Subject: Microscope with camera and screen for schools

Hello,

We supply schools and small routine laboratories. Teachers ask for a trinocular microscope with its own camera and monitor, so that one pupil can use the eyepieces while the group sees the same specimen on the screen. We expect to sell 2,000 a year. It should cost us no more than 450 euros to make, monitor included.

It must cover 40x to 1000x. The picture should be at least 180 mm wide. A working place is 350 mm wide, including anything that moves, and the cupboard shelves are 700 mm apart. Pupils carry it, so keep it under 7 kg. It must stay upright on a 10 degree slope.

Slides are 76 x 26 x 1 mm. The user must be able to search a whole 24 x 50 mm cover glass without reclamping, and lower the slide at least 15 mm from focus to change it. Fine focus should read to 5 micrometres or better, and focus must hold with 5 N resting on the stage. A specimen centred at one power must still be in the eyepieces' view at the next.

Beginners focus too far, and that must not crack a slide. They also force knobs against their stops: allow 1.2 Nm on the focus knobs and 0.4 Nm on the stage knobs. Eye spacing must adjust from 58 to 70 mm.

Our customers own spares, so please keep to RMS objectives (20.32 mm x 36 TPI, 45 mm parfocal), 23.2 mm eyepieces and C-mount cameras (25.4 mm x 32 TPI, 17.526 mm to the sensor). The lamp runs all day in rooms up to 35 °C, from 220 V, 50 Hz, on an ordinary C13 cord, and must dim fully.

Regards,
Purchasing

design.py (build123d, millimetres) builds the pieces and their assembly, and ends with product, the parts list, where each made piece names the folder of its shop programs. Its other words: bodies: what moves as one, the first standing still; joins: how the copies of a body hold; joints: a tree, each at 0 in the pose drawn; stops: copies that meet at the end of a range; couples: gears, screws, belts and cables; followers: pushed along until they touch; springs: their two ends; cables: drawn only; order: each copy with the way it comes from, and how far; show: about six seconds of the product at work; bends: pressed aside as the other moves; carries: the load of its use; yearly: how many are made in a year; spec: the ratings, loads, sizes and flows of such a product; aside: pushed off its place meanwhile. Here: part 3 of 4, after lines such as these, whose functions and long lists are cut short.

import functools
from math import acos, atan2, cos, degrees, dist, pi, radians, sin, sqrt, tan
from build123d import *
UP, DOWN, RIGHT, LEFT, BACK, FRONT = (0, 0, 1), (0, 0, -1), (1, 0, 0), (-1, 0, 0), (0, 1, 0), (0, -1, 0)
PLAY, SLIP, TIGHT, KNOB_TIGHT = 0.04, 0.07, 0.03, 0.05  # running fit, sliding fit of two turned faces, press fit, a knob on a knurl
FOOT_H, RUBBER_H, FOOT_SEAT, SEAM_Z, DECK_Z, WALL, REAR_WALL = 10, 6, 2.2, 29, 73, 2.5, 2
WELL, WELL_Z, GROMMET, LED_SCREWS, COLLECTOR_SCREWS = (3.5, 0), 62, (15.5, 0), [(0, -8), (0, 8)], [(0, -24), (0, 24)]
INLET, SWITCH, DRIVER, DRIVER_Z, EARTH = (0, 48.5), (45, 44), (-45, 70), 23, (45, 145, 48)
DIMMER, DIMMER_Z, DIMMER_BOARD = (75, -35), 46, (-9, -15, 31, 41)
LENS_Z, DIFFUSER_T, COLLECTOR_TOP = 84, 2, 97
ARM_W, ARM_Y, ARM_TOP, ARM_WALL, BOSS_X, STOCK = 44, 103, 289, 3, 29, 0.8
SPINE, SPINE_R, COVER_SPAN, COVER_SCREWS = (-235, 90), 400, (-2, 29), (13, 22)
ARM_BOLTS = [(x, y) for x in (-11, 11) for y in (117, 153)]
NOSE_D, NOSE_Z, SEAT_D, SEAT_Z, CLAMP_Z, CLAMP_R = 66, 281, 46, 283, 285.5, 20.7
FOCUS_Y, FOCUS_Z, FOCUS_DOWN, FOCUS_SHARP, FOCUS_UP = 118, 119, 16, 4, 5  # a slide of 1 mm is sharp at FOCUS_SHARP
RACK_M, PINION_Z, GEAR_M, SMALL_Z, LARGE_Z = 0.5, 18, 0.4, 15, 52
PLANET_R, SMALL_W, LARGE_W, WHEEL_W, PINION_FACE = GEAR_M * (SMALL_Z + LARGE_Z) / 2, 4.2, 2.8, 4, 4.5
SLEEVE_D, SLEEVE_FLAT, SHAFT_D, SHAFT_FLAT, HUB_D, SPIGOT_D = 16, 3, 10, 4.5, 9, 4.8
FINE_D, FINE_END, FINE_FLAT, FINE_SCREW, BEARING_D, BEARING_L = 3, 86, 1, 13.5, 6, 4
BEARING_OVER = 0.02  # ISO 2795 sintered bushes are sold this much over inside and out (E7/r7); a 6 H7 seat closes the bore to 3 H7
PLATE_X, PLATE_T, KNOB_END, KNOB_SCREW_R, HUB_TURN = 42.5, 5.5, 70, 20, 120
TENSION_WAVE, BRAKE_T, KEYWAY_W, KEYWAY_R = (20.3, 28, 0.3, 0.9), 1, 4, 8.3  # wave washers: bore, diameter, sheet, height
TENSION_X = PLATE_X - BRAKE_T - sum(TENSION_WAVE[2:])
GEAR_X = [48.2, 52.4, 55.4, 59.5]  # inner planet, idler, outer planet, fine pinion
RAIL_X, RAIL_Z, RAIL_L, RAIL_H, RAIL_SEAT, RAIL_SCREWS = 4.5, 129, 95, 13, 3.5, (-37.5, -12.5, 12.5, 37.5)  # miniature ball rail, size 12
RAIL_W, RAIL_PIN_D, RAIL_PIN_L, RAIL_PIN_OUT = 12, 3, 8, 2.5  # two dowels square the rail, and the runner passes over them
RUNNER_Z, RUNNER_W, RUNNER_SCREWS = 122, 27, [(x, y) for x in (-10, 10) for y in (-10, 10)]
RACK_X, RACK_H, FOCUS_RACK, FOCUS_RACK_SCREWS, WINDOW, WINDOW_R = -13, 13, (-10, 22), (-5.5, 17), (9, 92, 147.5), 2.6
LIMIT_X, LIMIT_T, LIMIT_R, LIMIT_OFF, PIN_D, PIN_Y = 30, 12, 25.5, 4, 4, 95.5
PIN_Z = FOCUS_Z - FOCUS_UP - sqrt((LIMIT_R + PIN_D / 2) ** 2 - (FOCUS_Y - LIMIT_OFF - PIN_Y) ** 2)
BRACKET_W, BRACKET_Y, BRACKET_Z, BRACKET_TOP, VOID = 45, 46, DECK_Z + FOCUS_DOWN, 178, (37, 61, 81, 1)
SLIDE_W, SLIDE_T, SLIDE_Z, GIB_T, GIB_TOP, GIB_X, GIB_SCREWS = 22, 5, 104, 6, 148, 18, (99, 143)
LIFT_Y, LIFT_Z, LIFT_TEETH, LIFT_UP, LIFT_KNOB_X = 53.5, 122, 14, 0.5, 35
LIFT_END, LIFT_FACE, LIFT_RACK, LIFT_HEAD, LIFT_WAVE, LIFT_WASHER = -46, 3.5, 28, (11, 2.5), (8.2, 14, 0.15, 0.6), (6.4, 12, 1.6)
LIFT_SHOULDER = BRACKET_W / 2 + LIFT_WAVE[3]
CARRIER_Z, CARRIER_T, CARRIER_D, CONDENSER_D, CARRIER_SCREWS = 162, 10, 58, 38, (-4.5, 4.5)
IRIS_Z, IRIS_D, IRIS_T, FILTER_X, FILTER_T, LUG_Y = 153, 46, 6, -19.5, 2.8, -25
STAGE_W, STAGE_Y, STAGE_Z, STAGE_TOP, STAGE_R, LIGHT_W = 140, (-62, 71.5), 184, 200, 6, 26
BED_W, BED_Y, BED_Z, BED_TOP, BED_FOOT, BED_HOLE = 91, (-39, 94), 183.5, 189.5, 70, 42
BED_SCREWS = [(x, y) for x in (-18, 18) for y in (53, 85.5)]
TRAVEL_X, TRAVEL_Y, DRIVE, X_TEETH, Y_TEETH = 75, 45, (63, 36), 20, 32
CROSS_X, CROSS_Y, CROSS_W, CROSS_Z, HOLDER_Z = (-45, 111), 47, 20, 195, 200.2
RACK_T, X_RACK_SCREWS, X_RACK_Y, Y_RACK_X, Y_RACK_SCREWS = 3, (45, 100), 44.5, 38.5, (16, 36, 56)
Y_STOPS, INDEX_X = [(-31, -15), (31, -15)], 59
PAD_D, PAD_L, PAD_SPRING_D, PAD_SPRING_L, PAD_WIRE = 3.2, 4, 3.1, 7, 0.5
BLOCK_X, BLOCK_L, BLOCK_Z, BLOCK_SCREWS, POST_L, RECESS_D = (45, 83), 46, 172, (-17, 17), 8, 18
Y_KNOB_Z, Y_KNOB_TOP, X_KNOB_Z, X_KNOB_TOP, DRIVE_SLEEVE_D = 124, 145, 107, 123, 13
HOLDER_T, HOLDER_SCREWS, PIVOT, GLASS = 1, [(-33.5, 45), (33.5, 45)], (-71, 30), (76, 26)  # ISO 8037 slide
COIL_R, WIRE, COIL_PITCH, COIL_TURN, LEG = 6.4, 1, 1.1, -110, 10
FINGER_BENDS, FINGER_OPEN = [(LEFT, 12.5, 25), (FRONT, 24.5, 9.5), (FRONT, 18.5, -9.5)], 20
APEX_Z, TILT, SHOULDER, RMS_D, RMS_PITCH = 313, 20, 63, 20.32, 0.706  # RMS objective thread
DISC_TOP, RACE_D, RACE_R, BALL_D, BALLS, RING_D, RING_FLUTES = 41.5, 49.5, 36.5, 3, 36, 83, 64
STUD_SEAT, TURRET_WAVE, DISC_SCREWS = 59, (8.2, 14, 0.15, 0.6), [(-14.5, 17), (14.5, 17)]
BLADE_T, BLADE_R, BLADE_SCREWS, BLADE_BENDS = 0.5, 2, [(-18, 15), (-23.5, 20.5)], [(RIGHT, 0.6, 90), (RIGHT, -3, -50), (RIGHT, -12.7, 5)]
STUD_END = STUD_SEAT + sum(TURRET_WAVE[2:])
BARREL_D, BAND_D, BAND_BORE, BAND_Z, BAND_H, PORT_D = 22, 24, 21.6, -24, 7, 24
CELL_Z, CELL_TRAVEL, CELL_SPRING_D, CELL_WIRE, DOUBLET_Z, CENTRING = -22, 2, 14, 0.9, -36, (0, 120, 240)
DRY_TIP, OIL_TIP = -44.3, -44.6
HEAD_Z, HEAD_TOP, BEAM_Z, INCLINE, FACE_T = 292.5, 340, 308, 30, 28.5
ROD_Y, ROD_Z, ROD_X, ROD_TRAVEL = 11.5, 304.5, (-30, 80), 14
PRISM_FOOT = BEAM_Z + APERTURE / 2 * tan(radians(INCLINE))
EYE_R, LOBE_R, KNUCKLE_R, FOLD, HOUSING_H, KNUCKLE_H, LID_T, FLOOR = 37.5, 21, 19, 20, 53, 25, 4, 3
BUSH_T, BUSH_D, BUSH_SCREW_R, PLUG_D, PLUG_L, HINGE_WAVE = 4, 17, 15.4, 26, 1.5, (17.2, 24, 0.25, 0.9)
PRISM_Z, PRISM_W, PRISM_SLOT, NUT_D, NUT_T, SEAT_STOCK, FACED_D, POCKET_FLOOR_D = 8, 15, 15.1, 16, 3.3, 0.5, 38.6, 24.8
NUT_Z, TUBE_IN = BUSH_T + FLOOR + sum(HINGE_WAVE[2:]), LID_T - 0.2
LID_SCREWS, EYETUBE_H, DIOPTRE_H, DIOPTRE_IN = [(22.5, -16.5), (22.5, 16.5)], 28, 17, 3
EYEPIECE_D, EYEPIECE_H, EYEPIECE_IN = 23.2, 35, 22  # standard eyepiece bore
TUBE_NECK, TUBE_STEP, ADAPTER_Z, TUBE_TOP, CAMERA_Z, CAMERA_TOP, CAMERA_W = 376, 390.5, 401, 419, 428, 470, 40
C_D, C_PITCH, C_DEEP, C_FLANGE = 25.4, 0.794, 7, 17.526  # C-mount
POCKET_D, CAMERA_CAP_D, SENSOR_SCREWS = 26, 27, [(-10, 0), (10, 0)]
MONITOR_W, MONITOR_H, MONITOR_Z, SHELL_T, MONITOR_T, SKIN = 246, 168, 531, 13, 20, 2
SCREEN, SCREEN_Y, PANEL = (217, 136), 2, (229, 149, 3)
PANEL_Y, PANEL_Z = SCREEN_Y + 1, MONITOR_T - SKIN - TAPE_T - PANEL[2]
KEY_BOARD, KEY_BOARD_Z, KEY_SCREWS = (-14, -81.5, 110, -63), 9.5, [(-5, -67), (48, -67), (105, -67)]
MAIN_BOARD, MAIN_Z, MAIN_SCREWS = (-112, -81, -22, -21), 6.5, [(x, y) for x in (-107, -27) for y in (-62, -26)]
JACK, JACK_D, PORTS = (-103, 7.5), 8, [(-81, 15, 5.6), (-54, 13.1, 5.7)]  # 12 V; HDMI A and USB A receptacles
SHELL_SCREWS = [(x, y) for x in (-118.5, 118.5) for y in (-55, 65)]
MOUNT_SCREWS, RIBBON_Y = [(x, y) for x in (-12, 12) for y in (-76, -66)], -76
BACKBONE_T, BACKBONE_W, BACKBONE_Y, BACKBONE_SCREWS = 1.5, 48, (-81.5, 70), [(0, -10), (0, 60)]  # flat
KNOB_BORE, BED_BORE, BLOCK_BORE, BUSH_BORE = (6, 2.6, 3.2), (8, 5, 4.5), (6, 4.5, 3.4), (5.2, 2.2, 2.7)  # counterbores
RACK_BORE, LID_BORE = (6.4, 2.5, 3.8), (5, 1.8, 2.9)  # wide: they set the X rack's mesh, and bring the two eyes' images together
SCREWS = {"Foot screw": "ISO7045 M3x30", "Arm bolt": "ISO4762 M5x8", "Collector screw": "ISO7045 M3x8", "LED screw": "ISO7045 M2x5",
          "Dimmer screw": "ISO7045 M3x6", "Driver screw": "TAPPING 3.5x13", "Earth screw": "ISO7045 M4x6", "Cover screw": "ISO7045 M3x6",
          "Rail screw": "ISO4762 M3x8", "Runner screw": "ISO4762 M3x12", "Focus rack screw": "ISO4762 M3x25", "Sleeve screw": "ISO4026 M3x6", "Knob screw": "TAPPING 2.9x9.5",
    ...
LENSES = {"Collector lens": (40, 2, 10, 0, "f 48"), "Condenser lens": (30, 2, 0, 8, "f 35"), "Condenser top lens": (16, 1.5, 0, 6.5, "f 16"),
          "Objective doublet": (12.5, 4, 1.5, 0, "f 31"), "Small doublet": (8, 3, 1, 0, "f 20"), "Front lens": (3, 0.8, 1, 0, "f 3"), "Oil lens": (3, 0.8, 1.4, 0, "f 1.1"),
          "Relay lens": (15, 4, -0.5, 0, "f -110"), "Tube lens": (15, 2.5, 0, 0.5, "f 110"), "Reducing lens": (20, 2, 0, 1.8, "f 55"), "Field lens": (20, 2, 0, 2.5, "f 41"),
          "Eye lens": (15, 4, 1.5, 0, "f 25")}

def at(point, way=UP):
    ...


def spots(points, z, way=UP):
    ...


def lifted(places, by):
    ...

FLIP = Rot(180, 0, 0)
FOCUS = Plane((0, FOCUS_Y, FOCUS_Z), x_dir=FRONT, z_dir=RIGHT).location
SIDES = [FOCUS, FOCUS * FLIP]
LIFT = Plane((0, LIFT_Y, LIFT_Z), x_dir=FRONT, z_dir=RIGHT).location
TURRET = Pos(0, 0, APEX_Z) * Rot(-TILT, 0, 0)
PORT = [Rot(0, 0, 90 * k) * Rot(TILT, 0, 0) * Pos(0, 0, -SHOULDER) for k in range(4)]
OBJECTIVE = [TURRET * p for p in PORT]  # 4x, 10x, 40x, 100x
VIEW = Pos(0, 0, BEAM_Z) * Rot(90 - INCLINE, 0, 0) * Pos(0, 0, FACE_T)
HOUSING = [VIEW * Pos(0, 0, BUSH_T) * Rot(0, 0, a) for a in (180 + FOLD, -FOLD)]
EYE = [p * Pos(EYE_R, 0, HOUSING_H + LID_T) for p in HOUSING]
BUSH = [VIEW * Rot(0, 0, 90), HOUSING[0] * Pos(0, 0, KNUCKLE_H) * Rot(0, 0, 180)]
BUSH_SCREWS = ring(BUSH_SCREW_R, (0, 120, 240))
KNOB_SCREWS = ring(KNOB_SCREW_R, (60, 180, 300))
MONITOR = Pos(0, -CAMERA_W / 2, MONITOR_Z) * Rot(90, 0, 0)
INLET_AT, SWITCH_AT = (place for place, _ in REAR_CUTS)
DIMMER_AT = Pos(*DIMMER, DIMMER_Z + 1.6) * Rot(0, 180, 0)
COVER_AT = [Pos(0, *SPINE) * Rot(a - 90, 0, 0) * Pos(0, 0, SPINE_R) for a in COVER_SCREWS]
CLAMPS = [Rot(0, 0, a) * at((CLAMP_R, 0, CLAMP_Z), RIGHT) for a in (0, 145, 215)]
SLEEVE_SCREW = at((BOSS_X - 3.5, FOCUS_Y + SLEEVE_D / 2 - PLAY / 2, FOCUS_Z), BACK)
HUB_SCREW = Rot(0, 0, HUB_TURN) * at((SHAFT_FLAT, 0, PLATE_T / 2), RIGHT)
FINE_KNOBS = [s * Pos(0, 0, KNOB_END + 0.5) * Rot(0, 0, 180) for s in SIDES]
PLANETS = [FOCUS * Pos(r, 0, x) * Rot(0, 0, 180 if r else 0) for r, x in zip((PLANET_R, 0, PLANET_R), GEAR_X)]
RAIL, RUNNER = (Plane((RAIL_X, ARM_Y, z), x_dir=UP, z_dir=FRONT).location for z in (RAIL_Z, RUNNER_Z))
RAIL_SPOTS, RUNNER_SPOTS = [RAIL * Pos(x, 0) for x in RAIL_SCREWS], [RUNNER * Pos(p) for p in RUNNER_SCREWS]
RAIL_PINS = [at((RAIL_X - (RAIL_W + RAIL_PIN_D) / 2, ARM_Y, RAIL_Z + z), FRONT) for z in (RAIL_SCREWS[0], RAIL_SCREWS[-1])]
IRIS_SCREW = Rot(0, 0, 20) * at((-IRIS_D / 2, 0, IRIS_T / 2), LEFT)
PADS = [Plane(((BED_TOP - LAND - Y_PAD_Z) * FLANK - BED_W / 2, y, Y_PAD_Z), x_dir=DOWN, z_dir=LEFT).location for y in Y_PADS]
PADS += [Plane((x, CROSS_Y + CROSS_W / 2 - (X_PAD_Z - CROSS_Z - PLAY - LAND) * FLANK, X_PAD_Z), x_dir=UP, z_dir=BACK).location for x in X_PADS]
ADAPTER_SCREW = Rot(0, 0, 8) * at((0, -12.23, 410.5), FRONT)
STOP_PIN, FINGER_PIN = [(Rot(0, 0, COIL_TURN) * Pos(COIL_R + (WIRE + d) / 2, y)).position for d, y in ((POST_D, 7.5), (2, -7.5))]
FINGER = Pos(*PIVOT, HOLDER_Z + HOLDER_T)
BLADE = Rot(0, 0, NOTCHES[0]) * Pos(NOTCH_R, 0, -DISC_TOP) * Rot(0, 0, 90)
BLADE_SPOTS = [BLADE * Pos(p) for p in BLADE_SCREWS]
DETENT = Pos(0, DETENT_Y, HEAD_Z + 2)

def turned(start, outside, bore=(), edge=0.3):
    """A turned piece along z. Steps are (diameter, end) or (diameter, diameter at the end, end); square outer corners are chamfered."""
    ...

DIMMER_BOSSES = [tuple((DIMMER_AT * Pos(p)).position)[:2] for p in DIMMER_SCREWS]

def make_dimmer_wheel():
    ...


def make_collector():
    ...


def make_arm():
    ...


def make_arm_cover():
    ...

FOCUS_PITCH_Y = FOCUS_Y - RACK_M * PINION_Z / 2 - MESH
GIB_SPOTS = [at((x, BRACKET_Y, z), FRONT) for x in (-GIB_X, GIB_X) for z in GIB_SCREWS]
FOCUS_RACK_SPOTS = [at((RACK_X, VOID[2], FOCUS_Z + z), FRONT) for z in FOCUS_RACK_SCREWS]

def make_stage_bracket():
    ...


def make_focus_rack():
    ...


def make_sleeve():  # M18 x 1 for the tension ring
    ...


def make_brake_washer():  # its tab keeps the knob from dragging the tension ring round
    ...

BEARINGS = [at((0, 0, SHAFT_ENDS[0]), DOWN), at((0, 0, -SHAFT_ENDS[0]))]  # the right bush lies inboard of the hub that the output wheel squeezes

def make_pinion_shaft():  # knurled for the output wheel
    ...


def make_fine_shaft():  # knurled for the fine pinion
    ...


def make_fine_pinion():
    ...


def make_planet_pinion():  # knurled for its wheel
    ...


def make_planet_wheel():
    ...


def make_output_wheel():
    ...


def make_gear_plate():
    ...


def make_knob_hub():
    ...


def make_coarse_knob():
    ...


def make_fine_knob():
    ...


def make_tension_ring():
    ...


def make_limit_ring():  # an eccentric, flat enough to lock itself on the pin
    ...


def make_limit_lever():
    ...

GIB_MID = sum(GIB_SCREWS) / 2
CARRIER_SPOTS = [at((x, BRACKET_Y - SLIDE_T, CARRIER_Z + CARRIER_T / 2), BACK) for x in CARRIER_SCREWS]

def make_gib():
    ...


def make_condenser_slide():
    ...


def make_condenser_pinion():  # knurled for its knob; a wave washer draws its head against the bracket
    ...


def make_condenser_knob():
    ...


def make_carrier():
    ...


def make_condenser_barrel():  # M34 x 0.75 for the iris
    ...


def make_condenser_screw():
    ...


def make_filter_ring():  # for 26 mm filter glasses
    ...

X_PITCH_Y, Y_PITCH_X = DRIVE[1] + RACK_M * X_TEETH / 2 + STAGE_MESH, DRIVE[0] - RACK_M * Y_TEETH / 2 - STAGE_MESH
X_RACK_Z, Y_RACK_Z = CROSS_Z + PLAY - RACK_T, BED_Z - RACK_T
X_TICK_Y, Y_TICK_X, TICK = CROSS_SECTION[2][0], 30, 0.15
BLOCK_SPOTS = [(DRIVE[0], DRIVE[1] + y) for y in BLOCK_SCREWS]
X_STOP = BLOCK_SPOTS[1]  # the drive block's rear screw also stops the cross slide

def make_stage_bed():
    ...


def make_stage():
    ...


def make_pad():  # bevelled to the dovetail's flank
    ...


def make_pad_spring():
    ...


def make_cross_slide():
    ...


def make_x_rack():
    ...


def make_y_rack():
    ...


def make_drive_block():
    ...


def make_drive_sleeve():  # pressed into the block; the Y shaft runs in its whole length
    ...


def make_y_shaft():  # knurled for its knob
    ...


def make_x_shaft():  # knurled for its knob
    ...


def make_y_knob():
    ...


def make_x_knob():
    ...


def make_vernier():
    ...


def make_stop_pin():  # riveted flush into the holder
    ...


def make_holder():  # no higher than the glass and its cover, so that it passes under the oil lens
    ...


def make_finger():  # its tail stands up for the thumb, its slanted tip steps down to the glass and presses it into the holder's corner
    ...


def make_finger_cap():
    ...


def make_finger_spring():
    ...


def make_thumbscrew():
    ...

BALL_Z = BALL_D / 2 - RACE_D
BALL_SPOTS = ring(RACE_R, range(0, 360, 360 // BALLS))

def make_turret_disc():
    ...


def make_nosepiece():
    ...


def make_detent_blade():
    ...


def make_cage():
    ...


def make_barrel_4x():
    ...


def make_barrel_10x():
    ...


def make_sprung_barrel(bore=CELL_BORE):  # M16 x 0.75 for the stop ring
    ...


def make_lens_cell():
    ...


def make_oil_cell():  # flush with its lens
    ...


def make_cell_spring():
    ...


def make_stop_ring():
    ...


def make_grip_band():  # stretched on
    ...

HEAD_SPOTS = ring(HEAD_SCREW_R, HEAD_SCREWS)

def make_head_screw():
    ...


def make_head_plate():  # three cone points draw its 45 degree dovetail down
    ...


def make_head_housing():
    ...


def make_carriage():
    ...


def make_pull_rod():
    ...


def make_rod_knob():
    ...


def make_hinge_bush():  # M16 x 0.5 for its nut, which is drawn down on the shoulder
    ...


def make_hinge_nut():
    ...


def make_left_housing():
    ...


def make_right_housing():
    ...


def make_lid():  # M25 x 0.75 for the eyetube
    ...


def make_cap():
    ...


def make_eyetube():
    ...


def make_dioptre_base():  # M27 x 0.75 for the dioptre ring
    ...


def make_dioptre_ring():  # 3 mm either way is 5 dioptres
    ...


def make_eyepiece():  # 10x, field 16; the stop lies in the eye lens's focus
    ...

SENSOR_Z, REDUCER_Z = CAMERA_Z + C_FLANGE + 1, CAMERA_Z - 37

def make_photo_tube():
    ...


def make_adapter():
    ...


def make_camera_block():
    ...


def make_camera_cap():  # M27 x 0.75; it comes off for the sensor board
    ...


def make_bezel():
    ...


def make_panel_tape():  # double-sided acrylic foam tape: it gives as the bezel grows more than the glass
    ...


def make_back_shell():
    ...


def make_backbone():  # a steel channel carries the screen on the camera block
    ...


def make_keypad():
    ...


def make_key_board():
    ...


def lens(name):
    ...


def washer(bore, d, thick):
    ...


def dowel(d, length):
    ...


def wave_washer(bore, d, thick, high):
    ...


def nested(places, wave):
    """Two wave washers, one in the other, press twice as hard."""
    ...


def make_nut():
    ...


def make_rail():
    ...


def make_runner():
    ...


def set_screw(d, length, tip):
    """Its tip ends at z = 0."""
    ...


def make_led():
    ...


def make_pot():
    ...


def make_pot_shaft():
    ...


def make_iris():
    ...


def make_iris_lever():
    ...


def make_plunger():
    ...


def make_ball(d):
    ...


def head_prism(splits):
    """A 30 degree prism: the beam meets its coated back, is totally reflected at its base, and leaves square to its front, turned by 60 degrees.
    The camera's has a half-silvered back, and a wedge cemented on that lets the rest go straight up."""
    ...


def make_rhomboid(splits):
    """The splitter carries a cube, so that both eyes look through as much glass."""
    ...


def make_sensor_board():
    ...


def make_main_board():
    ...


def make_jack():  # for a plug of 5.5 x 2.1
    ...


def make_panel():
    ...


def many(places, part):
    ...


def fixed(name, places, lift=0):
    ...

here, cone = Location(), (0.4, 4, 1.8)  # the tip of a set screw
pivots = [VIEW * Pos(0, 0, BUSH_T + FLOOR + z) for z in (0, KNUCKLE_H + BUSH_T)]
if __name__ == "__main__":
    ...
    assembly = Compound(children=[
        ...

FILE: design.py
        *fixed("Dimmer screw", spots(DIMMER_BOSSES, DIMMER_Z, DOWN)),  # Dimmer screw
        DIMMER_AT * Pos(0, 0, 1.6) * make_pot(),  # Potentiometer-1
        DIMMER_AT * Pos(0, 0, 1.6) * make_pot_shaft(),  # Potentiometer shaft-1

        DIMMER_AT * Pos(0, 0, 19.6) * make_dimmer_wheel(),  # Dimmer wheel-1
        Pos(0, 0, WELL_Z) * make_led(),  # LED-1
        *fixed("LED screw", spots(LED_SCREWS, WELL_Z + 1.6)),  # LED screw
        Pos(*GROMMET, WELL_Z) * turned(-3, [(9, -1.5), (6, 0), (9, 1.5)], [(4, 1.5)]),  # Grommet-1
        here * make_collector(),  # Collector-1
        Pos(0, 0, LENS_Z - DIFFUSER_T) * turned(0, [(40, DIFFUSER_T)]),  # Diffuser-1
        Pos(0, 0, LENS_Z) * lens("Collector lens"),  # Collector lens-1
        *fixed("Collector screw", spots(COLLECTOR_SCREWS, DECK_Z - WALL, DOWN)),  # Collector screw

        here * make_arm(),  # Arm-1
        *fixed("Arm bolt", spots(ARM_BOLTS, DECK_Z - WALL, DOWN)),  # Arm bolt
        Pos(0, *SPINE) * Rot(COVER_SPAN[0], 0, 0) * make_arm_cover(),  # Arm cover-1
        *fixed("Cover screw", COVER_AT, 1),  # Cover screw
        *many(lifted(RAIL_PINS, RAIL_PIN_OUT - RAIL_PIN_L), dowel(RAIL_PIN_D, RAIL_PIN_L)),  # Rail pin
        RAIL * make_rail(),  # Focus guide-1
        RUNNER * make_runner(),  # Focus runner-1
        *fixed("Rail screw", RAIL_SPOTS, RAIL_SEAT),  # Rail screw
        *fixed("Runner screw", RUNNER_SPOTS, ARM_Y - VOID[2]),  # Runner screw
        here * make_stage_bracket(),  # Stage bracket-1
        Pos(RACK_X, FOCUS_PITCH_Y, FOCUS_Z) * Rot(0, -90, 0) * make_focus_rack(),  # Focus rack-1
        *fixed("Focus rack screw", FOCUS_RACK_SPOTS),  # Focus rack screw
        at((8 - BRACKET_W / 2, PIN_Y, PIN_Z), LEFT) * dowel(PIN_D, 20),  # Limit pin-1
        FOCUS * make_sleeve(),  # Sleeve-1
        *fixed("Sleeve screw", [SLEEVE_SCREW], 6),  # Sleeve screw
        FOCUS * Rot(0, 0, -HUB_TURN) * make_pinion_shaft(),  # Pinion shaft-1
        *many([FOCUS * p for p in lifted(BEARINGS, -BEARING_L)], washer(FINE_D + BEARING_OVER, BEARING_D + BEARING_OVER, BEARING_L)),  # Fine bearing
        FOCUS * Pos(0, 0, GEAR_X[0]) * Rot(0, 0, 180 / LARGE_Z) * make_output_wheel(),  # Output wheel-1
        FOCUS * Pos(0, 0, PLATE_X) * make_gear_plate(),  # Gear plate-1
        FOCUS * Pos(PLANET_R, 0, PLATE_X + 0.1) * dowel(FINE_D, 20),  # Planet pin-1
        *many(PLANETS, make_planet_pinion()),  # Planet pinion
        *many([p * Rot(0, 0, 180 / LARGE_Z) for p in lifted(PLANETS, SMALL_W)], make_planet_wheel()),  # Planet wheel

        FOCUS * Rot(0, 0, 180) * make_fine_shaft(),  # Fine shaft-1
        FOCUS * Pos(0, 0, GEAR_X[3]) * make_fine_pinion(),  # Fine pinion-1
        SIDES[1] * Pos(0, 0, PLATE_X) * make_knob_hub(),  # Knob hub-1
        *fixed("Hub screw", [SIDES[1] * Pos(0, 0, PLATE_X) * HUB_SCREW], 8),  # Hub screw
        *many(lifted(SIDES, PLATE_X), make_coarse_knob()),  # Coarse knob
        *fixed("Knob screw", [s * p for s in SIDES for p in spots(KNOB_SCREWS, PLATE_X + KNOB_BORE[1], DOWN)]),  # Knob screw
        *many(FINE_KNOBS, make_fine_knob()),  # Fine knob
        *fixed("Fine knob screw", [p * at((FINE_FLAT, 0, FINE_SCREW), RIGHT) for p in FINE_KNOBS], 10),  # Fine knob screw
        FOCUS * Pos(0, 0, KNOB_END) * washer(3.2, 7, 0.5),  # Thrust washer-1
        *many([SIDES[1] * Pos(0, 0, KNOB_END), at((FILTER_X, 0, IRIS_Z - FILTER_T), DOWN)], wave_washer(3.2, 7, 0.1, 0.5)),  # Friction washer
        FOCUS * make_tension_ring(),  # Tension ring-1
        *nested([FOCUS * Pos(0, 0, TENSION_X)], TENSION_WAVE),  # Tension spring
        FOCUS * Pos(0, 0, PLATE_X - BRAKE_T) * make_brake_washer(),  # Brake washer-1
        SIDES[1] * Pos(0, 0, LIMIT_X) * make_limit_ring(),  # Limit ring-1
        Pos(-LIMIT_X - LIMIT_T / 2, FOCUS_Y, FOCUS_Z + (SLEEVE_D - PLAY) / 2) * make_limit_lever(),  # Limit lever-1

        *many([Pos(-GIB_X, BRACKET_Y, GIB_MID) * Rot(0, 180, 0), Pos(GIB_X, BRACKET_Y, GIB_MID)], make_gib()),  # Gib
        *fixed("Gib screw", GIB_SPOTS, GIB_T),  # Gib screw
        here * make_condenser_slide(),  # Condenser slide-1
        LIFT * make_condenser_pinion(),  # Condenser pinion-1
        LIFT * FLIP * Pos(0, 0, LIFT_KNOB_X) * make_condenser_knob(),  # Condenser knob-1
        LIFT * FLIP * Pos(0, 0, BRACKET_W / 2) * wave_washer(*LIFT_WAVE),  # Pinion spring-1
        LIFT * FLIP * Pos(0, 0, LIFT_SHOULDER) * washer(*LIFT_WASHER),  # Pinion washer-1
        here * make_carrier(),  # Carrier-1
        *fixed("Carrier screw", CARRIER_SPOTS, SLIDE_T - PLAY),  # Carrier screw
        here * make_condenser_barrel(),  # Condenser barrel-1
        Pos(0, 0, 176) * lens("Condenser lens"),  # Condenser lens-1
        Pos(0, 0, STAGE_TOP - 3.5) * lens("Condenser top lens"),  # Condenser top lens-1
        at(((PLAY - CONDENSER_D) / 2, 0, CARRIER_Z + CARRIER_T / 2), LEFT) * make_condenser_screw(),  # Condenser screw-1
        Pos(0, 0, IRIS_Z) * make_iris(),  # Iris-1
        Pos(0, 0, IRIS_Z) * make_iris_lever(),  # Iris lever-1
        *fixed("Iris screw", [Pos(0, 0, IRIS_Z) * IRIS_SCREW]),  # Iris screw
        Pos(0, 0, IRIS_Z - FILTER_T) * make_filter_ring(),  # Filter ring-1
        *fixed("Filter screw", [at((FILTER_X, 0, IRIS_Z - FILTER_T - 0.5), DOWN)]),  # Filter screw

        here * make_stage_bed(),  # Stage bed-1
        *fixed("Bed screw", spots(BED_SCREWS, BED_TOP - BED_BORE[1])),  # Bed screw
        Pos(Y_PITCH_X, DRIVE[1], Y_RACK_Z + RACK_T / 2) * Rot(0, 0, -90) * make_y_rack(),  # Y rack-1
        *fixed("Y rack screw", spots([(Y_RACK_X, y) for y in Y_RACK_SCREWS], Y_RACK_Z, DOWN)),  # Y rack screw
        here * make_stage(),  # Stage-1
        here * make_cross_slide(),  # Cross slide-1
        Pos(DRIVE[0], X_PITCH_Y, X_RACK_Z + RACK_T / 2) * Rot(0, 0, 180) * make_x_rack(),  # X rack-1
        *fixed("X rack screw", spots([(x, X_RACK_Y) for x in X_RACK_SCREWS], HOLDER_Z - RACK_BORE[1])),  # X rack screw
        *many(PADS, make_pad()),  # Pad
        *many(lifted(PADS, PAD_L), make_pad_spring()),  # Pad spring
        *fixed("Pad screw", PADS, PAD_L + PAD_SPRING_L + 4),  # Pad screw
        *fixed("Y stop screw", spots(Y_STOPS, BRACKET_TOP, DOWN)),  # Y stop screw
        here * make_drive_block(),  # Drive block-1
        *fixed("Block screw", spots(BLOCK_SPOTS[:1], BLOCK_Z + BLOCK_BORE[1], DOWN)),  # Block screw
        *fixed("X stop screw", spots([X_STOP], BLOCK_Z + BLOCK_BORE[1], DOWN)),  # X stop screw
        Pos(DRIVE) * make_drive_sleeve(),  # Drive sleeve-1
        Pos(DRIVE) * make_y_shaft(),  # Y shaft-1
        Pos(DRIVE) * make_x_shaft(),  # X shaft-1
        Pos(*DRIVE, Y_KNOB_Z) * make_y_knob(),  # Y knob-1
        Pos(*DRIVE, X_KNOB_TOP) * FLIP * make_x_knob(),  # X knob-1
        Pos(INDEX_X, X_TICK_Y + 0.5, STAGE_TOP) * make_vernier(),  # Vernier-1
        Pos(0, 0, HOLDER_Z) * make_holder(),  # Holder-1
        *many([*spots(HOLDER_SCREWS, HOLDER_Z + HOLDER_T - 6), ADAPTER_SCREW], make_thumbscrew()),  # Thumbscrew
        FINGER * make_finger(),  # Finger-1
        FINGER * make_finger_cap(),  # Finger cap-1
        *fixed("Finger screw", spots([PIVOT], HOLDER_Z, DOWN)),  # Finger screw
        FINGER * Pos(0, 0, HOLDER_T + 0.7) * Rot(0, 0, COIL_TURN) * make_finger_spring(),  # Finger spring-1
        FINGER * Pos(STOP_PIN) * Pos(0, 0, -HOLDER_T) * make_stop_pin(),  # Stop pin-1
        FINGER * Pos(FINGER_PIN) * dowel(2, 3),  # Spring pin-1

        TURRET * make_turret_disc(),  # Turret disc-1
        *fixed("Disc screw", [TURRET * p for p in spots(DISC_SCREWS, BALL_Z, DOWN)]),  # Disc screw
        TURRET * make_nosepiece(),  # Nosepiece-1
        TURRET * Pos(0, 0, -RACE_D) * make_cage(),  # Cage-1
        *many([TURRET * p for p in spots(BALL_SPOTS, BALL_Z)], make_ball(BALL_D)),  # Ball
        *nested([TURRET * Pos(0, 0, -STUD_END)], TURRET_WAVE),  # Turret spring
        TURRET * Pos(0, 0, -STUD_END - 1) * washer(4.3, 12, 1),  # Turret washer-1
        *fixed("Turret screw", [TURRET * at((0, 0, -STUD_END - 1), DOWN)]),  # Turret screw
        TURRET * BLADE * make_detent_blade(),  # Detent blade-1
        *fixed("Blade screw", [TURRET * p for p in BLADE_SPOTS], BLADE_T),  # Blade screw
        OBJECTIVE[0] * make_barrel_4x(),  # Barrel 4x-1
        OBJECTIVE[1] * make_barrel_10x(),  # Barrel 10x-1
        *many(OBJECTIVE[2:], make_sprung_barrel()),  # Sprung barrel
        OBJECTIVE[2] * make_lens_cell(),  # Lens cell-1
        OBJECTIVE[3] * make_oil_cell(),  # Oil cell-1
        *many(lifted(OBJECTIVE[2:], CELL_Z), make_cell_spring()),  # Cell spring
        *many(OBJECTIVE[2:], make_stop_ring()),  # Stop ring
        *many(lifted(OBJECTIVE[:1], BAND_Z + 7) + lifted(OBJECTIVE[1:], BAND_Z), make_grip_band()),  # Grip band
        *many([OBJECTIVE[0] * Pos(0, 0, -8), OBJECTIVE[1] * Pos(0, 0, -22)], lens("Objective doublet")),  # Objective doublet
        *many([OBJECTIVE[1] * Pos(0, 0, -33) * FLIP, *lifted(OBJECTIVE[2:], DOUBLET_Z)], lens("Small doublet")),  # Small doublet
        OBJECTIVE[2] * Pos(0, 0, DRY_TIP) * lens("Front lens"),  # Front lens-1
        OBJECTIVE[3] * Pos(0, 0, OIL_TIP) * lens("Oil lens"),  # Oil lens-1

        here * make_head_plate(),  # Head plate-1
        CLAMPS[0] * make_head_screw(),  # Head screw-1
        *many(CLAMPS[1:], set_screw(4, 10, cone)),  # Seat screw
        Pos(0, 0, SEAT_Z + 3) * lens("Relay lens"),  # Relay lens-1
        here * make_head_housing(),  # Head housing-1
        *fixed("Head plate screw", spots(HEAD_SPOTS, ARM_TOP + 0.7, DOWN)),  # Head plate screw
        Pos(ROD_TRAVEL / 2, 0) * make_carriage(),  # Carriage-1
        Pos(0, 0, PRISM_FOOT) * head_prism(True),  # Camera prism-1
        Pos(ROD_TRAVEL, 0, PRISM_FOOT) * head_prism(False),  # Viewing prism-1
        at((0, ROD_Y, ROD_Z), RIGHT) * make_pull_rod(),  # Pull rod-1
        at((ROD_X[1] - 6, ROD_Y, ROD_Z), RIGHT) * make_rod_knob(),  # Rod knob-1
        *fixed("Rod screw", [at((ROD_TRAVEL / 2, ROD_Y, ROD_Z - 1.5), DOWN)], 6),  # Rod screw
        DETENT * make_plunger(),  # Detent-1
        DETENT * Pos(0, 0, -0.52) * make_ball(2.5),  # Detent ball-1
        *many(BUSH, make_hinge_bush()),  # Hinge bush
        VIEW * Pos(0, 0, PLUG_L - LENSES["Tube lens"][1]) * lens("Tube lens"),  # Tube lens-1
        *fixed("Bush screw", [b * p for b in BUSH for p in spots(BUSH_SCREWS, BUSH_T - BUSH_BORE[1])]),  # Bush screw
        *nested(pivots, HINGE_WAVE),  # Hinge spring
        *many(lifted(BUSH, NUT_Z), make_hinge_nut()),  # Hinge nut
        HOUSING[0] * make_left_housing(),  # Left housing-1
        HOUSING[1] * make_right_housing(),  # Right housing-1
        HOUSING[0] * Pos(0, 0, PRISM_Z) * make_rhomboid(True),  # Splitter prism-1
        HOUSING[1] * Pos(0, 0, KNUCKLE_H + BUSH_T + PRISM_Z) * make_rhomboid(False),  # Rhomboid prism-1
        *many(lifted(HOUSING, HOUSING_H), make_lid()),  # Lid
        *fixed("Lid screw", [h * p for h in HOUSING for p in spots(LID_SCREWS, HOUSING_H + LID_T - LID_BORE[1])]),  # Lid screw
        HOUSING[1] * Pos(0, 0, HOUSING_H) * make_cap(),  # Cap-1
        EYE[0] * make_dioptre_base(),  # Dioptre base-1
        EYE[0] * make_dioptre_ring(),  # Dioptre ring-1
        EYE[1] * make_eyetube(),  # Eyetube-1
        *many(lifted(EYE, EYETUBE_H), make_eyepiece()),  # Eyepiece
        *many(lifted(EYE, EYETUBE_H + 2), lens("Field lens")),  # Field lens
        *many(lifted(EYE, EYETUBE_H + EYEPIECE_H - 6), lens("Eye lens")),  # Eye lens

        here * make_photo_tube(),
        Pos(0, 0, REDUCER_Z) * lens("Reducing lens"),  # Reducing lens-1
        here * make_adapter(),  # Adapter-1
        here * make_camera_block(),  # Camera block-1
        Pos(0, 0, CAMERA_TOP) * make_camera_cap(),  # Camera cap-1
        Pos(0, 0, SENSOR_Z) * make_sensor_board(),  # Sensor board-1
        *fixed("Sensor screw", spots(SENSOR_SCREWS, SENSOR_Z + 1.6)),  # Sensor screw
        MONITOR * make_back_shell(),  # Back shell-1
        MONITOR * Pos(0, 0, SKIN) * make_backbone(),  # Backbone-1
        *fixed("Backbone screw", [MONITOR * p for p in spots(BACKBONE_SCREWS, 0, DOWN)]),  # Backbone screw
        *many([MONITOR * p for p in spots(BACKBONE_SCREWS, SKIN + BACKBONE_T)], make_nut()),  # Backbone nut
        *fixed("Mount screw", [MONITOR * p for p in spots(MOUNT_SCREWS, SKIN + BACKBONE_T)]),  # Mount screw

        MONITOR * Pos(0, 0, MAIN_Z) * make_main_board(),  # Main board-1
        MONITOR * Pos(JACK[0], -MONITOR_H / 2 - 0.7, JACK[1]) * Rot(90, 0, 0) * make_jack(),  # Supply socket-1
        MONITOR * Pos(0, 0, KEY_BOARD_Z) * make_key_board(),  # Key board-1
        *fixed("Board screw", [MONITOR * p for p in spots(MAIN_SCREWS, MAIN_Z) + spots(KEY_SCREWS, KEY_BOARD_Z)], 1.6),  # Board screw
        MONITOR * make_keypad(),  # Keypad-1
        MONITOR * Pos(0, PANEL_Y, PANEL_Z) * make_panel(),  # LCD panel-1
        MONITOR * Pos(0, 0, PANEL_Z + PANEL[2]) * make_panel_tape(),  # Panel tape-1
        MONITOR * make_bezel(),  # Bezel-1
        *fixed("Shell screw", [MONITOR * p for p in spots(SHELL_SCREWS, SHELL_T - SKIN, DOWN)]),  # Shell screw
    ])


# ---------------------------------------------------------------- product

WHITE, BLACK, ANODISED, GREY = "#eef1f5 paint", "#2a2b2f paint", "#27282c anodised", "#2e3034 plastic"
MADE = {  # material and finish: pieces
    ("aluminium A380", WHITE): "Base, Arm, Head housing",
    ("aluminium A380", BLACK): "Left housing, Right housing",
    ("aluminium 5052-H32", WHITE): "Arm cover",
    ("aluminium 5052-H32", BLACK): "Lid",
    ("aluminium 6061-T6", WHITE): "Head plate",
    ("aluminium 6061-T6", ANODISED): "Collector, Tension ring, Limit ring, Limit lever, Knob hub, Carrier, Condenser barrel, Drive block, Carriage, Cap, "
                                                       "Eyetube, Dioptre base, Dioptre ring, Eyepiece, Photo tube, Camera block, Camera cap, Stop ring",
    ("aluminium 6063-T6", ANODISED): "Stage bracket, Gib, Condenser slide, Stage bed, Stage, Cross slide",
    ("brass C360", "brass"): "Focus rack, Sleeve, Planet wheel, Output wheel",
    ("phosphor bronze", "bronze"): "Brake washer, Pad",
    ("brass C360", "blackened brass"): "X rack, Y rack, Y shaft, Hinge bush, Hinge nut, Adapter",
    ("brass C360", "chrome"): "Turret disc, Nosepiece, Barrel 4x, Barrel 10x, Sprung barrel, Lens cell, Oil cell, Finger cap",
    ("brass C360", "nickel"): "Thumbscrew, Rod knob",
    ("free-cutting steel 11SMnPb30", "nickel"): "Condenser screw, Head screw",
    ("free-cutting steel 11SMnPb30", "blackened steel"): "Pinion shaft, Gear plate, Planet pinion, Fine pinion, Condenser pinion, X shaft, Drive sleeve",
    ("stainless steel 303", "stainless steel"): "Fine shaft",
    ("stainless steel 304", "stainless steel"): "Holder, Finger, Stop pin, Vernier, Cell spring",
    ("stainless spring steel 301", "stainless steel"): "Finger spring, Pull rod",
    ("spring steel", "bright steel"): "Pad spring, Detent blade",
    ("galvanised steel DX51D", "zinc steel"): "Backbone",
    ("ABS V0", "#333333 plastic"): "Tray",
    ("ABS", GREY): "Dimmer wheel, Coarse knob, Fine knob, Condenser knob, Filter ring, X knob, Y knob, Bezel, Back shell",
    ("acetal (POM)", "white plastic"): "Cage",
    ("silicone", "#393c42 plastic"): "Keypad",
    ("rubber NBR", "black rubber"): "Grip band",
    ("foam", "black foam"): "Panel tape",
    ("FR4", "green plastic"): "Dimmer board, Key board",
}
pieces = {name: {"folder": name.lower().replace(" ", "_"), "material": material, "finish": finish} for (material, finish), names in MADE.items() for name in names.split(", ")}


def bought(name, material, finish, grams, **more):
    return {"bought": name, "material": material, "finish": finish, "grams": grams, **more}


def thread(male, d, pitch, start, end, x=0, y=0):
    return {"male": male, "d": d, "pitch": pitch, "from": [x, y, start], "to": [x, y, end]}


FOOT = "rubber foot 12 x 6, screw hole M3, 3 kg"
POT, IRIS = "board potentiometer 9 mm, 1k linear, 6 mm D shaft", "iris diaphragm 2 to 30 mm with lever, M34 x 0.75"
ROCKER, PLUNGER = "rectangular rocker switch 21 x 24, cut-out 19.2 x 22, 2-pole, 6 A", "sprung ball plunger M4 x 9, 4 to 9 N"
GUIDE = f"profile rail and carriage miniature 12, long, {RAIL_L} long, 3.72 kN"
WAVE_8 = bought("wave spring washer 8 x 14 x 0.15, for 8 mm shaft, 25 N", "spring steel", "bright steel", 0.1, flexible=True)
pieces |= {name: {"bought": size, "finish": "black steel" if name in ("Lid screw", "X rack screw") else "nickel"} for name, size in SCREWS.items()}
pieces |= {name: bought(f"coated {name.lower()}, {size[0]} mm, {size[4]}", "glass", "clear glass", round(size[0] ** 2 * size[1] / 300, 1) + 0.1) for name, size in LENSES.items()}
pieces |= {name: bought(f"coated {name.lower()}, crown glass", "glass", "clear glass", 16) for name in ("Camera prism", "Viewing prism", "Splitter prism", "Rhomboid prism")}
pieces |= {name: {"bought": size} for name, size in {"Planet pin": "ISO2338 3x20", "Spring pin": "ISO2338 2x3",
                                                     "Thrust washer": "ISO7089 M3", "Pinion washer": "ISO7089 M6", "Inlet nut": "ISO4032 M3", "Backbone nut": "ISO4032 M3", "Ball": "BALL 3"}.items()}
pieces |= {
    "Rubber foot": bought(FOOT, "rubber", "black rubber", 0.54), "Foot washer": bought(FOOT, "zinc steel", "zinc steel", 0.37),
    "Mains inlet": bought("IEC appliance inlet C14, 10 A, with fuse, screwed, 4.8 mm tabs", "pa6", "black plastic", 18),  # its fuse is 1 A, 5 x 20
    "Switch": bought(ROCKER, "pa66", "black plastic", 4.9), "Rocker": bought(ROCKER, "pa66", "black plastic", 1.6),
    "Earth tag": bought("solder tag M4, straight", "brass, tinned", "tin", 0.15),  # its boss is left bare
    "Earth washer": bought("spring lock washer M4, DIN 127 B, 4.1 x 7.6 x 0.9", "zinc steel", "zinc steel", 0.2),
    "Grommet": bought("rubber grommet for a 6 mm hole, 6 x 4, 1.5 mm panel", "rubber", "black rubber", 0.2, flexible=True),
    "Limit pin": bought("hardened dowel pin 4 m6 x 20, steel, ISO 8734", "hardened steel, 60 HRC", "ground steel", 2),
    "Rail pin": bought("hardened dowel pin 3 m6 x 8, steel, ISO 8734", "hardened steel, 60 HRC", "ground steel", 0.44),
    "Fine bearing": bought("sintered bronze bush 3 x 6 x 4", "sintered bronze", "bronze", 0.6),
    "Seat screw": bought("set screw with cone point M4 x 10, ISO 4027", "steel, 45H", "black steel", 0.6, threads=[thread(True, 4, 0.7, 1.8, 10)]),
    "LED driver": bought("potted power supply 220 V to 12 V, 6 W, double insulated", "white plastic, potted", "white plastic", 55),
    "LED": bought("white LED 3 W 9.6 V on a 20 mm aluminium star", "aluminium", "white plastic", 1.5),
    "Diffuser": bought("opal glass disc 40 x 2", "glass", "white glass", 6.3),
    "Focus guide": bought(GUIDE, "bearing steel", "ground steel", 62),
    "Focus runner": bought(GUIDE, "bearing steel", "ground steel", 54, threads=[thread(False, 3, 0.5, RAIL_H - 3.5, RAIL_H, *p) for p in RUNNER_SCREWS]),
    "Potentiometer": bought(POT, "zinc steel", "zinc steel", 3.4), "Potentiometer shaft": bought(POT, "aluminium", "aluminium", 1.1),
    "Tension spring": bought("wave spring washer 20 x 28 x 0.3, for 20 mm shaft, 40 N", "spring steel", "bright steel", 0.7, flexible=True),
    "Hinge spring": bought("wave spring washer 17 x 24 x 0.25, for 17 mm shaft, 30 N", "spring steel", "bright steel", 0.4, flexible=True),
    "Turret spring": WAVE_8, "Pinion spring": WAVE_8,
    "Friction washer": bought("wave spring washer 3 x 7 x 0.1, for 3 mm shaft, 8 N", "spring steel", "bright steel", 0.03, flexible=True),
    "Turret washer": bought("large or penny washer ISO7093 M4, 12 x 1, zinc steel", "zinc steel", "zinc steel", 0.8),
    "Iris": bought(IRIS, "aluminium", ANODISED, 18, threads=[thread(True, 34, 0.75, IRIS_T, IRIS_T + 4), thread(False, 3, 0.5, 0, IRIS_T, FILTER_X)]),
    "Iris lever": bought(IRIS, "brass", "nickel", 3),
    "Detent": bought(PLUNGER, "mild steel", "blackened steel", 0.7, threads=[thread(True, 4, 0.7, -9, 0)]), "Detent ball": bought(PLUNGER, "hardened steel", "hardened steel", 0.06),
    "Sensor board": bought("camera module, 1/2.8 inch CMOS sensor with infrared filter", "FR4", "green plastic", 4),
    "Main board": bought("camera processor module 12 V 1.5 A, with HDMI, USB, remote control eye and pilot light", "FR4", "#1c1c1e plastic", 35),
    "Supply socket": bought("DC barrel socket for a 5.5 x 2.1 plug, sunk in the board, 12 V 2.5 A", "pbt", "black plastic", 1.5),
    "LCD panel": bought("LCD panel 10.1 inch with backlight", "glass", "#0b0b0e plastic", 170),
}
for name in ("Finger spring", "Detent blade"):
    pieces[name]["flexible"] = True
for name in ("Barrel 4x", "Barrel 10x", "Lens cell", "Oil cell"):
    pieces[name]["inside"] = "#161616 paint"
THREADS = {
    "Sleeve": [thread(True, 18, 1, BOSS_X, 37)], "Tension ring": [thread(False, 18, 1, BOSS_X + 1, 36.5)],
    "Limit lever": [thread(True, 4, 0.7, 0, 15.5)], "Head screw": [thread(True, 4, 0.7, 0, 20)], "Finger cap": [thread(False, 2, 0.4, 0.4, 5.7)],
    "Condenser screw": [thread(True, 3, 0.5, 0, 12)], "Thumbscrew": [thread(True, 3, 0.5, 0, 4.8)],
    "Condenser barrel": [thread(False, 34, 0.75, IRIS_Z + IRIS_T, 165)], "Turret disc": [thread(False, 4, 0.7, -STUD_END, 8.6 - STUD_END)],
    "Barrel 4x": [thread(True, RMS_D, RMS_PITCH, 1.2, 4.5)], "Barrel 10x": [thread(True, RMS_D, RMS_PITCH, 1.2, 4.5)],
    "Sprung barrel": [thread(True, RMS_D, RMS_PITCH, 1.2, 4.5), thread(False, 16, 0.75, -2, 4.5)], "Stop ring": [thread(True, 16, 0.75, 0, 4.5)],
    "Pull rod": [thread(True, 3, 0.5, ROD_X[1] - 6, ROD_X[1])], "Rod knob": [thread(False, 3, 0.5, 0, 6.5)],
    "Hinge bush": [thread(True, NUT_D, 0.5, NUT_Z + 1.2, NUT_Z + NUT_T)], "Hinge nut": [thread(False, NUT_D, 0.5, 0, NUT_T)],
    "Eyetube": [thread(True, 25, 0.75, -TUBE_IN, -1.2)], "Dioptre base": [thread(True, 25, 0.75, -TUBE_IN, -1.2), thread(False, 27, 0.75, 6, DIOPTRE_H)], "Dioptre ring": [thread(True, 27, 0.75, 10, 18.5)],
    "Photo tube": [thread(True, 24, 0.75, HEAD_TOP - 5, HEAD_TOP - 1.2)], "Adapter": [thread(True, C_D, C_PITCH, CAMERA_Z + 1.2, CAMERA_Z + 4)],
    "Lid": [thread(False, 25, 0.75, 0, LID_T, EYE_R)], "Head housing": [thread(False, 24, 0.75, HEAD_TOP - 5, HEAD_TOP)], "Camera cap": [thread(True, CAMERA_CAP_D, 0.75, -4.5, -1.2)],
    "Camera block": [thread(False, C_D, C_PITCH, CAMERA_Z, CAMERA_Z + 5), thread(False, CAMERA_CAP_D, 0.75, CAMERA_TOP - 5.5, CAMERA_TOP)],
}


def point(place, *offset):
    return list((place * Pos(*offset or (0, 0, 0))).position)


def way(place, sign=1):
    return list(Plane(place).z_dir * sign)


def tapped(place, d, pitch, depth):
    return {"male": False, "d": d, "pitch": pitch, "from": point(place), "to": point(place, 0, 0, depth)}


THREADS["Nosepiece"] = [tapped(p, RMS_D, RMS_PITCH, 8) for p in PORT]
THREADS["Arm"] = [tapped(CLAMPS[0], 4, 0.7, 11)]
THREADS["Carrier"] = [tapped(at((-CONDENSER_D / 2, 0, CARRIER_Z + CARRIER_T / 2), LEFT), 3, 0.5, 10)]
THREADS["Limit ring"] = [tapped(at((0, SLEEVE_D / 2, LIMIT_T / 2), BACK), 4, 0.7, 15)]
THREADS["Cross slide"] = [tapped(p, 3, 0.5, -5) for p in spots(HOLDER_SCREWS, HOLDER_Z)]
THREADS["Adapter"].append(tapped(ADAPTER_SCREW, 3, 0.5, 3.7))
pieces["Iris"]["threads"].append(tapped(IRIS_SCREW, 2, 0.4, -5))
for name, threads in THREADS.items():
    pieces[name]["threads"] = threads


def copies(text):
    """"Lid-2, Lid screw-3:4, Cap" gives Lid-2, Lid screw-3, Lid screw-4 and Cap-1."""
    names = []
    for item in text.split(", "):
        name, _, span = item.partition("-")
        ends = [int(n) for n in (span or "1").split(":")]
        names += [f"{name}-{k}" for k in range(ends[0], ends[-1] + 1)]
    return names


def joint(name, kind, on, place, span=None, **more):
    return {"name": name, "type": kind, "on": on, "moves": name, "at": point(place), "axis": way(place), **({"range": span} if span else {}), **more}


def couple(follows, drive, ratio, between):
    return {"follows": follows, "drive": drive, "ratio": ratio, "between": copies(between)}


def put(text, side=UP, travel=20):
    return {"put": [text] if text[0] == "@" else copies(text), "from": list(side), "travel": travel}


def group(name, *steps):
    return {"group": name, "steps": list(steps)}


def wire(colour, *points, on="frame"):
    return {"d": 1.6, "finish": f"{colour} plastic", "through": [[on, list(p), list(d)] for p, d in points]}


def per_degree(count):
    return pi * RACK_M * count / 360


STEP, LOOK, AXLE = -SMALL_Z / LARGE_Z, way(VIEW), way(TURRET)
NEARLY_SHARP = 720 * STEP ** 4 - FOCUS_SHARP / per_degree(PINION_Z)
FILTER_OUT = 2 * degrees(atan2(-LUG_Y, -FILTER_X)) - 360  # where the lug meets the iris again
BEHIND, BELOW = way(VIEW, -1), way(TURRET, -1)
DRIVER_ENDS = [[(DRIVER[0] + x, DRIVER[1] + y, DRIVER_Z + 12) for x in (-2, 2)] for y in (30, -30)]

product = {
    "name": "Trinocular microscope with camera monitor",
    "yearly": 2000,
    "pieces": pieces,
    "bodies": {name: copies(text) for name, text in {
        "frame": "Base",
        "switch": "Rocker",
        "dimmer": "Potentiometer shaft, Dimmer wheel",
        "coarse": "Pinion shaft, Fine bearing-1:2, Output wheel, Knob hub, Hub screw, Coarse knob-2, Knob screw-4:6",
        "gear case": "Gear plate, Planet pin, Coarse knob, Knob screw-1:3",
        "fine": "Fine shaft, Fine pinion, Fine knob-1:2, Fine knob screw-1:2, Thrust washer, Friction washer",
        **{name: f"Planet pinion-{k}, Planet wheel-{k}" for k, name in enumerate(("inner planet", "idler", "outer planet"), 1)},
        "tension": "Tension ring",
        "limit": "Limit ring, Limit lever",
        "focus": "Stage bracket, Focus runner, Runner screw-1:4, Focus rack, Focus rack screw-1:2, Limit pin, Gib-1:2, Gib screw-1:4, Stage bed, Bed screw-1:4, "
                 "Y rack, Y rack screw-1:3, Y stop screw-1:2",
        "condenser knob": "Condenser pinion, Condenser knob, Pinion spring, Pinion washer",
        "condenser": "Condenser slide, Carrier, Carrier screw-1:2, Condenser barrel, Condenser lens, Condenser top lens, Condenser screw, Iris, Iris screw, Filter screw, Friction washer-2",
        "iris": "Iris lever", "filter": "Filter ring",
        "stage": "Stage, Pad-1:4, Pad spring-1:4, Pad screw-1:4, Drive block, Drive sleeve, Block screw, X stop screw, Vernier",
        "y knob": "Y shaft, Y knob", "x knob": "X shaft, X knob",
        "cross": "Cross slide, X rack, X rack screw-1:2, Holder, Thumbscrew-1:2, Finger cap, Finger screw, Finger spring, Stop pin",
        "finger": "Finger, Spring pin",
        "turret": f"Nosepiece, Cage, Ball-1:{BALLS}, Barrel 4x, Barrel 10x, Sprung barrel-1:2, Cell spring-1:2, Stop ring-1:2, Grip band-1:4, Objective doublet-1:2, Small doublet",
        "detent": "Detent ball",
        "nose 40x": "Lens cell, Small doublet-2, Front lens", "nose 100x": "Oil cell, Small doublet-3, Oil lens",
        "head": "Head plate, Relay lens, Head housing, Head plate screw-1:3, Detent, Hinge bush, Tube lens, Bush screw-1:3, Hinge spring-1:2, Hinge nut, Photo tube, Reducing lens",
        "monitor": "Adapter, Thumbscrew-3, Camera block, Camera cap, Sensor board, Sensor screw-1:2, Back shell, Mount screw-1:4, Main board, Supply socket, Key board, "
                   "Backbone, Backbone screw-1:2, Backbone nut-1:2, Board screw-1:7, Keypad, LCD panel, Panel tape, Bezel, Shell screw-1:4",
        "rod": "Carriage, Camera prism, Viewing prism, Pull rod, Rod knob, Rod screw",
        "left eye": "Left housing, Splitter prism, Hinge bush-2, Bush screw-4:6, Hinge spring-3:4, Hinge nut-2, Lid, Lid screw-1:2, Dioptre base",
        "right eye": "Right housing, Rhomboid prism, Lid-2, Lid screw-3:4, Cap, Eyetube",
        "dioptre": "Dioptre ring",
        "left eyepiece": "Eyepiece, Field lens, Eye lens", "right eyepiece": "Eyepiece-2, Field lens-2, Eye lens-2",
    }.items()},
    # A drop of epoxy secures the stop rings and the rod's knob
    "joins": [[*copies(pair), how] for how, pairs in {
        "snap": "Switch, Base; Grommet, Base",
        "stake": "Stop pin, Holder",
        "solder": "Potentiometer, Dimmer board; Supply socket, Main board",
        "press": "Rail pin, Arm; Rail pin-2, Arm; Limit pin, Stage bracket; Planet pin, Gear plate; Output wheel, Pinion shaft; Fine bearing, Pinion shaft; Fine bearing-2, Pinion shaft; Fine pinion, Fine shaft; "
                 "Planet wheel, Planet pinion; Planet wheel-2, Planet pinion-2; Planet wheel-3, Planet pinion-3; Condenser knob, Condenser pinion; X knob, X shaft; Y knob, Y shaft; "
                 "Drive sleeve, Drive block; Spring pin, Finger; Grip band, Barrel 4x; Grip band-2, Barrel 10x; Grip band-3, Sprung barrel; Grip band-4, Sprung barrel-2",
        "glue": "Diffuser, Collector; Collector lens, Collector; Condenser lens, Condenser barrel; Condenser top lens, Condenser barrel; Vernier, Stage; Objective doublet, Barrel 4x; "
                "Objective doublet-2, Barrel 10x; Small doublet, Barrel 10x; Small doublet-2, Lens cell; Small doublet-3, Oil cell; Front lens, Lens cell; Oil lens, Oil cell; "
                "Dimmer wheel, Potentiometer shaft; Relay lens, Head plate; Tube lens, Hinge bush; Reducing lens, Photo tube; Camera prism, Carriage; "
                "Viewing prism, Carriage; Splitter prism, Left housing; Rhomboid prism, Right housing; Cap, Right housing; Field lens, Eyepiece; "
                "Eye lens, Eyepiece; Field lens-2, Eyepiece-2; Eye lens-2, Eyepiece-2; Panel tape, Bezel; LCD panel, Panel tape",
    }.items() for pair in pairs.split("; ")],
    "joints": [
        joint("switch", "hinge", "frame", SWITCH_AT * at((0, 0, 1), BACK), [0, 20]),
        joint("dimmer", "hinge", "frame", DIMMER_AT, [-150, 150]),
        joint("coarse", "hinge", "frame", FOCUS, [-FOCUS_UP / per_degree(PINION_Z), FOCUS_DOWN / per_degree(PINION_Z)], holds_by=copies("Brake washer, Gear plate")),
        joint("gear case", "hinge", "coarse", FOCUS),
        joint("fine", "hinge", "gear case", FOCUS, holds_by=copies("Friction washer, Coarse knob-2")),
        joint("outer planet", "hinge", "gear case", FOCUS * Pos(PLANET_R, 0)),
        joint("idler", "hinge", "gear case", FOCUS),
        joint("inner planet", "hinge", "gear case", FOCUS * Pos(PLANET_R, 0)),
        joint("focus", "slide", "frame", Pos(RAIL_X, ARM_Y, RUNNER_Z), [-FOCUS_DOWN, FOCUS_UP]),
        joint("tension", "screw", "frame", FOCUS, [-360, 180], pitch=1),
        joint("limit", "hinge", "frame", FOCUS, holds_by=copies("Limit lever, Sleeve")),
        joint("condenser knob", "hinge", "focus", LIFT, [-LIFT_UP / per_degree(LIFT_TEETH), (CARRIER_Z - GIB_TOP) / per_degree(LIFT_TEETH)], holds_by=copies("Pinion spring, Stage bracket")),
        joint("condenser", "slide", "focus", Pos(0, BRACKET_Y, LIFT_Z), [GIB_TOP - CARRIER_Z, LIFT_UP]),
        joint("iris", "hinge", "condenser", Pos(0, 0, IRIS_Z), [-90, 0]),
        joint("filter", "hinge", "condenser", Pos(FILTER_X, 0, IRIS_Z), [FILTER_OUT, 0], holds_by=copies("Friction washer-2, Filter ring")),
        joint("stage", "slide", "focus", at((0, 0, BED_TOP), BACK), [-TRAVEL_Y / 2, TRAVEL_Y / 2], holds_by=copies("Pad, Stage bed")),
        joint("y knob", "hinge", "stage", Pos(DRIVE), [s * TRAVEL_Y / 2 / per_degree(Y_TEETH) for s in (-1, 1)]),
        joint("cross", "slide", "stage", at((0, CROSS_Y, CROSS_Z), RIGHT), [-TRAVEL_X / 2, TRAVEL_X / 2], holds_by=copies("Pad-3, Cross slide")),
        joint("x knob", "hinge", "stage", Pos(DRIVE), [s * TRAVEL_X / 2 / per_degree(X_TEETH) for s in (-1, 1)]),
        joint("finger", "hinge", "cross", FINGER, [-FINGER_OPEN, 0]),
        joint("turret", "hinge", "frame", TURRET, holds_by=copies("Detent blade, Nosepiece")),
        joint("nose 40x", "slide", "turret", OBJECTIVE[2], [0, CELL_TRAVEL]),
        joint("nose 100x", "slide", "turret", OBJECTIVE[3], [0, CELL_TRAVEL]),
        joint("head", "hinge", "frame", Pos(0, 0, ARM_TOP), holds_by=copies("Head screw, Head plate")),  # it also lifts off once its screw is backed out
        joint("monitor", "hinge", "head", Pos(0, 0, TUBE_TOP), holds_by=copies("Thumbscrew-3, Photo tube"), lifts_off=True),
        joint("rod", "slide", "head", at((0, ROD_Y, ROD_Z), RIGHT), [-ROD_TRAVEL, 0], holds_by=copies("Detent ball, Carriage")),

        joint("detent", "slide", "head", DETENT * FLIP, [0, 0.7]),
        joint("left eye", "hinge", "head", VIEW, [-FOLD, 23], holds_by=copies("Hinge spring, Left housing")),
        joint("right eye", "hinge", "left eye", VIEW, [-50, 41], after={"left eye": 23}, holds_by=copies("Hinge spring-3, Right housing")),
        joint("dioptre", "screw", "left eye", EYE[0], [-DIOPTRE_IN * 360 / 0.75, 3600], pitch=0.75, comes_out=True),
        joint("left eyepiece", "slide", "dioptre", EYE[0], [0, 25], loose=True),
        joint("right eyepiece", "slide", "right eye", EYE[1], [0, 25], loose=True),
    ],
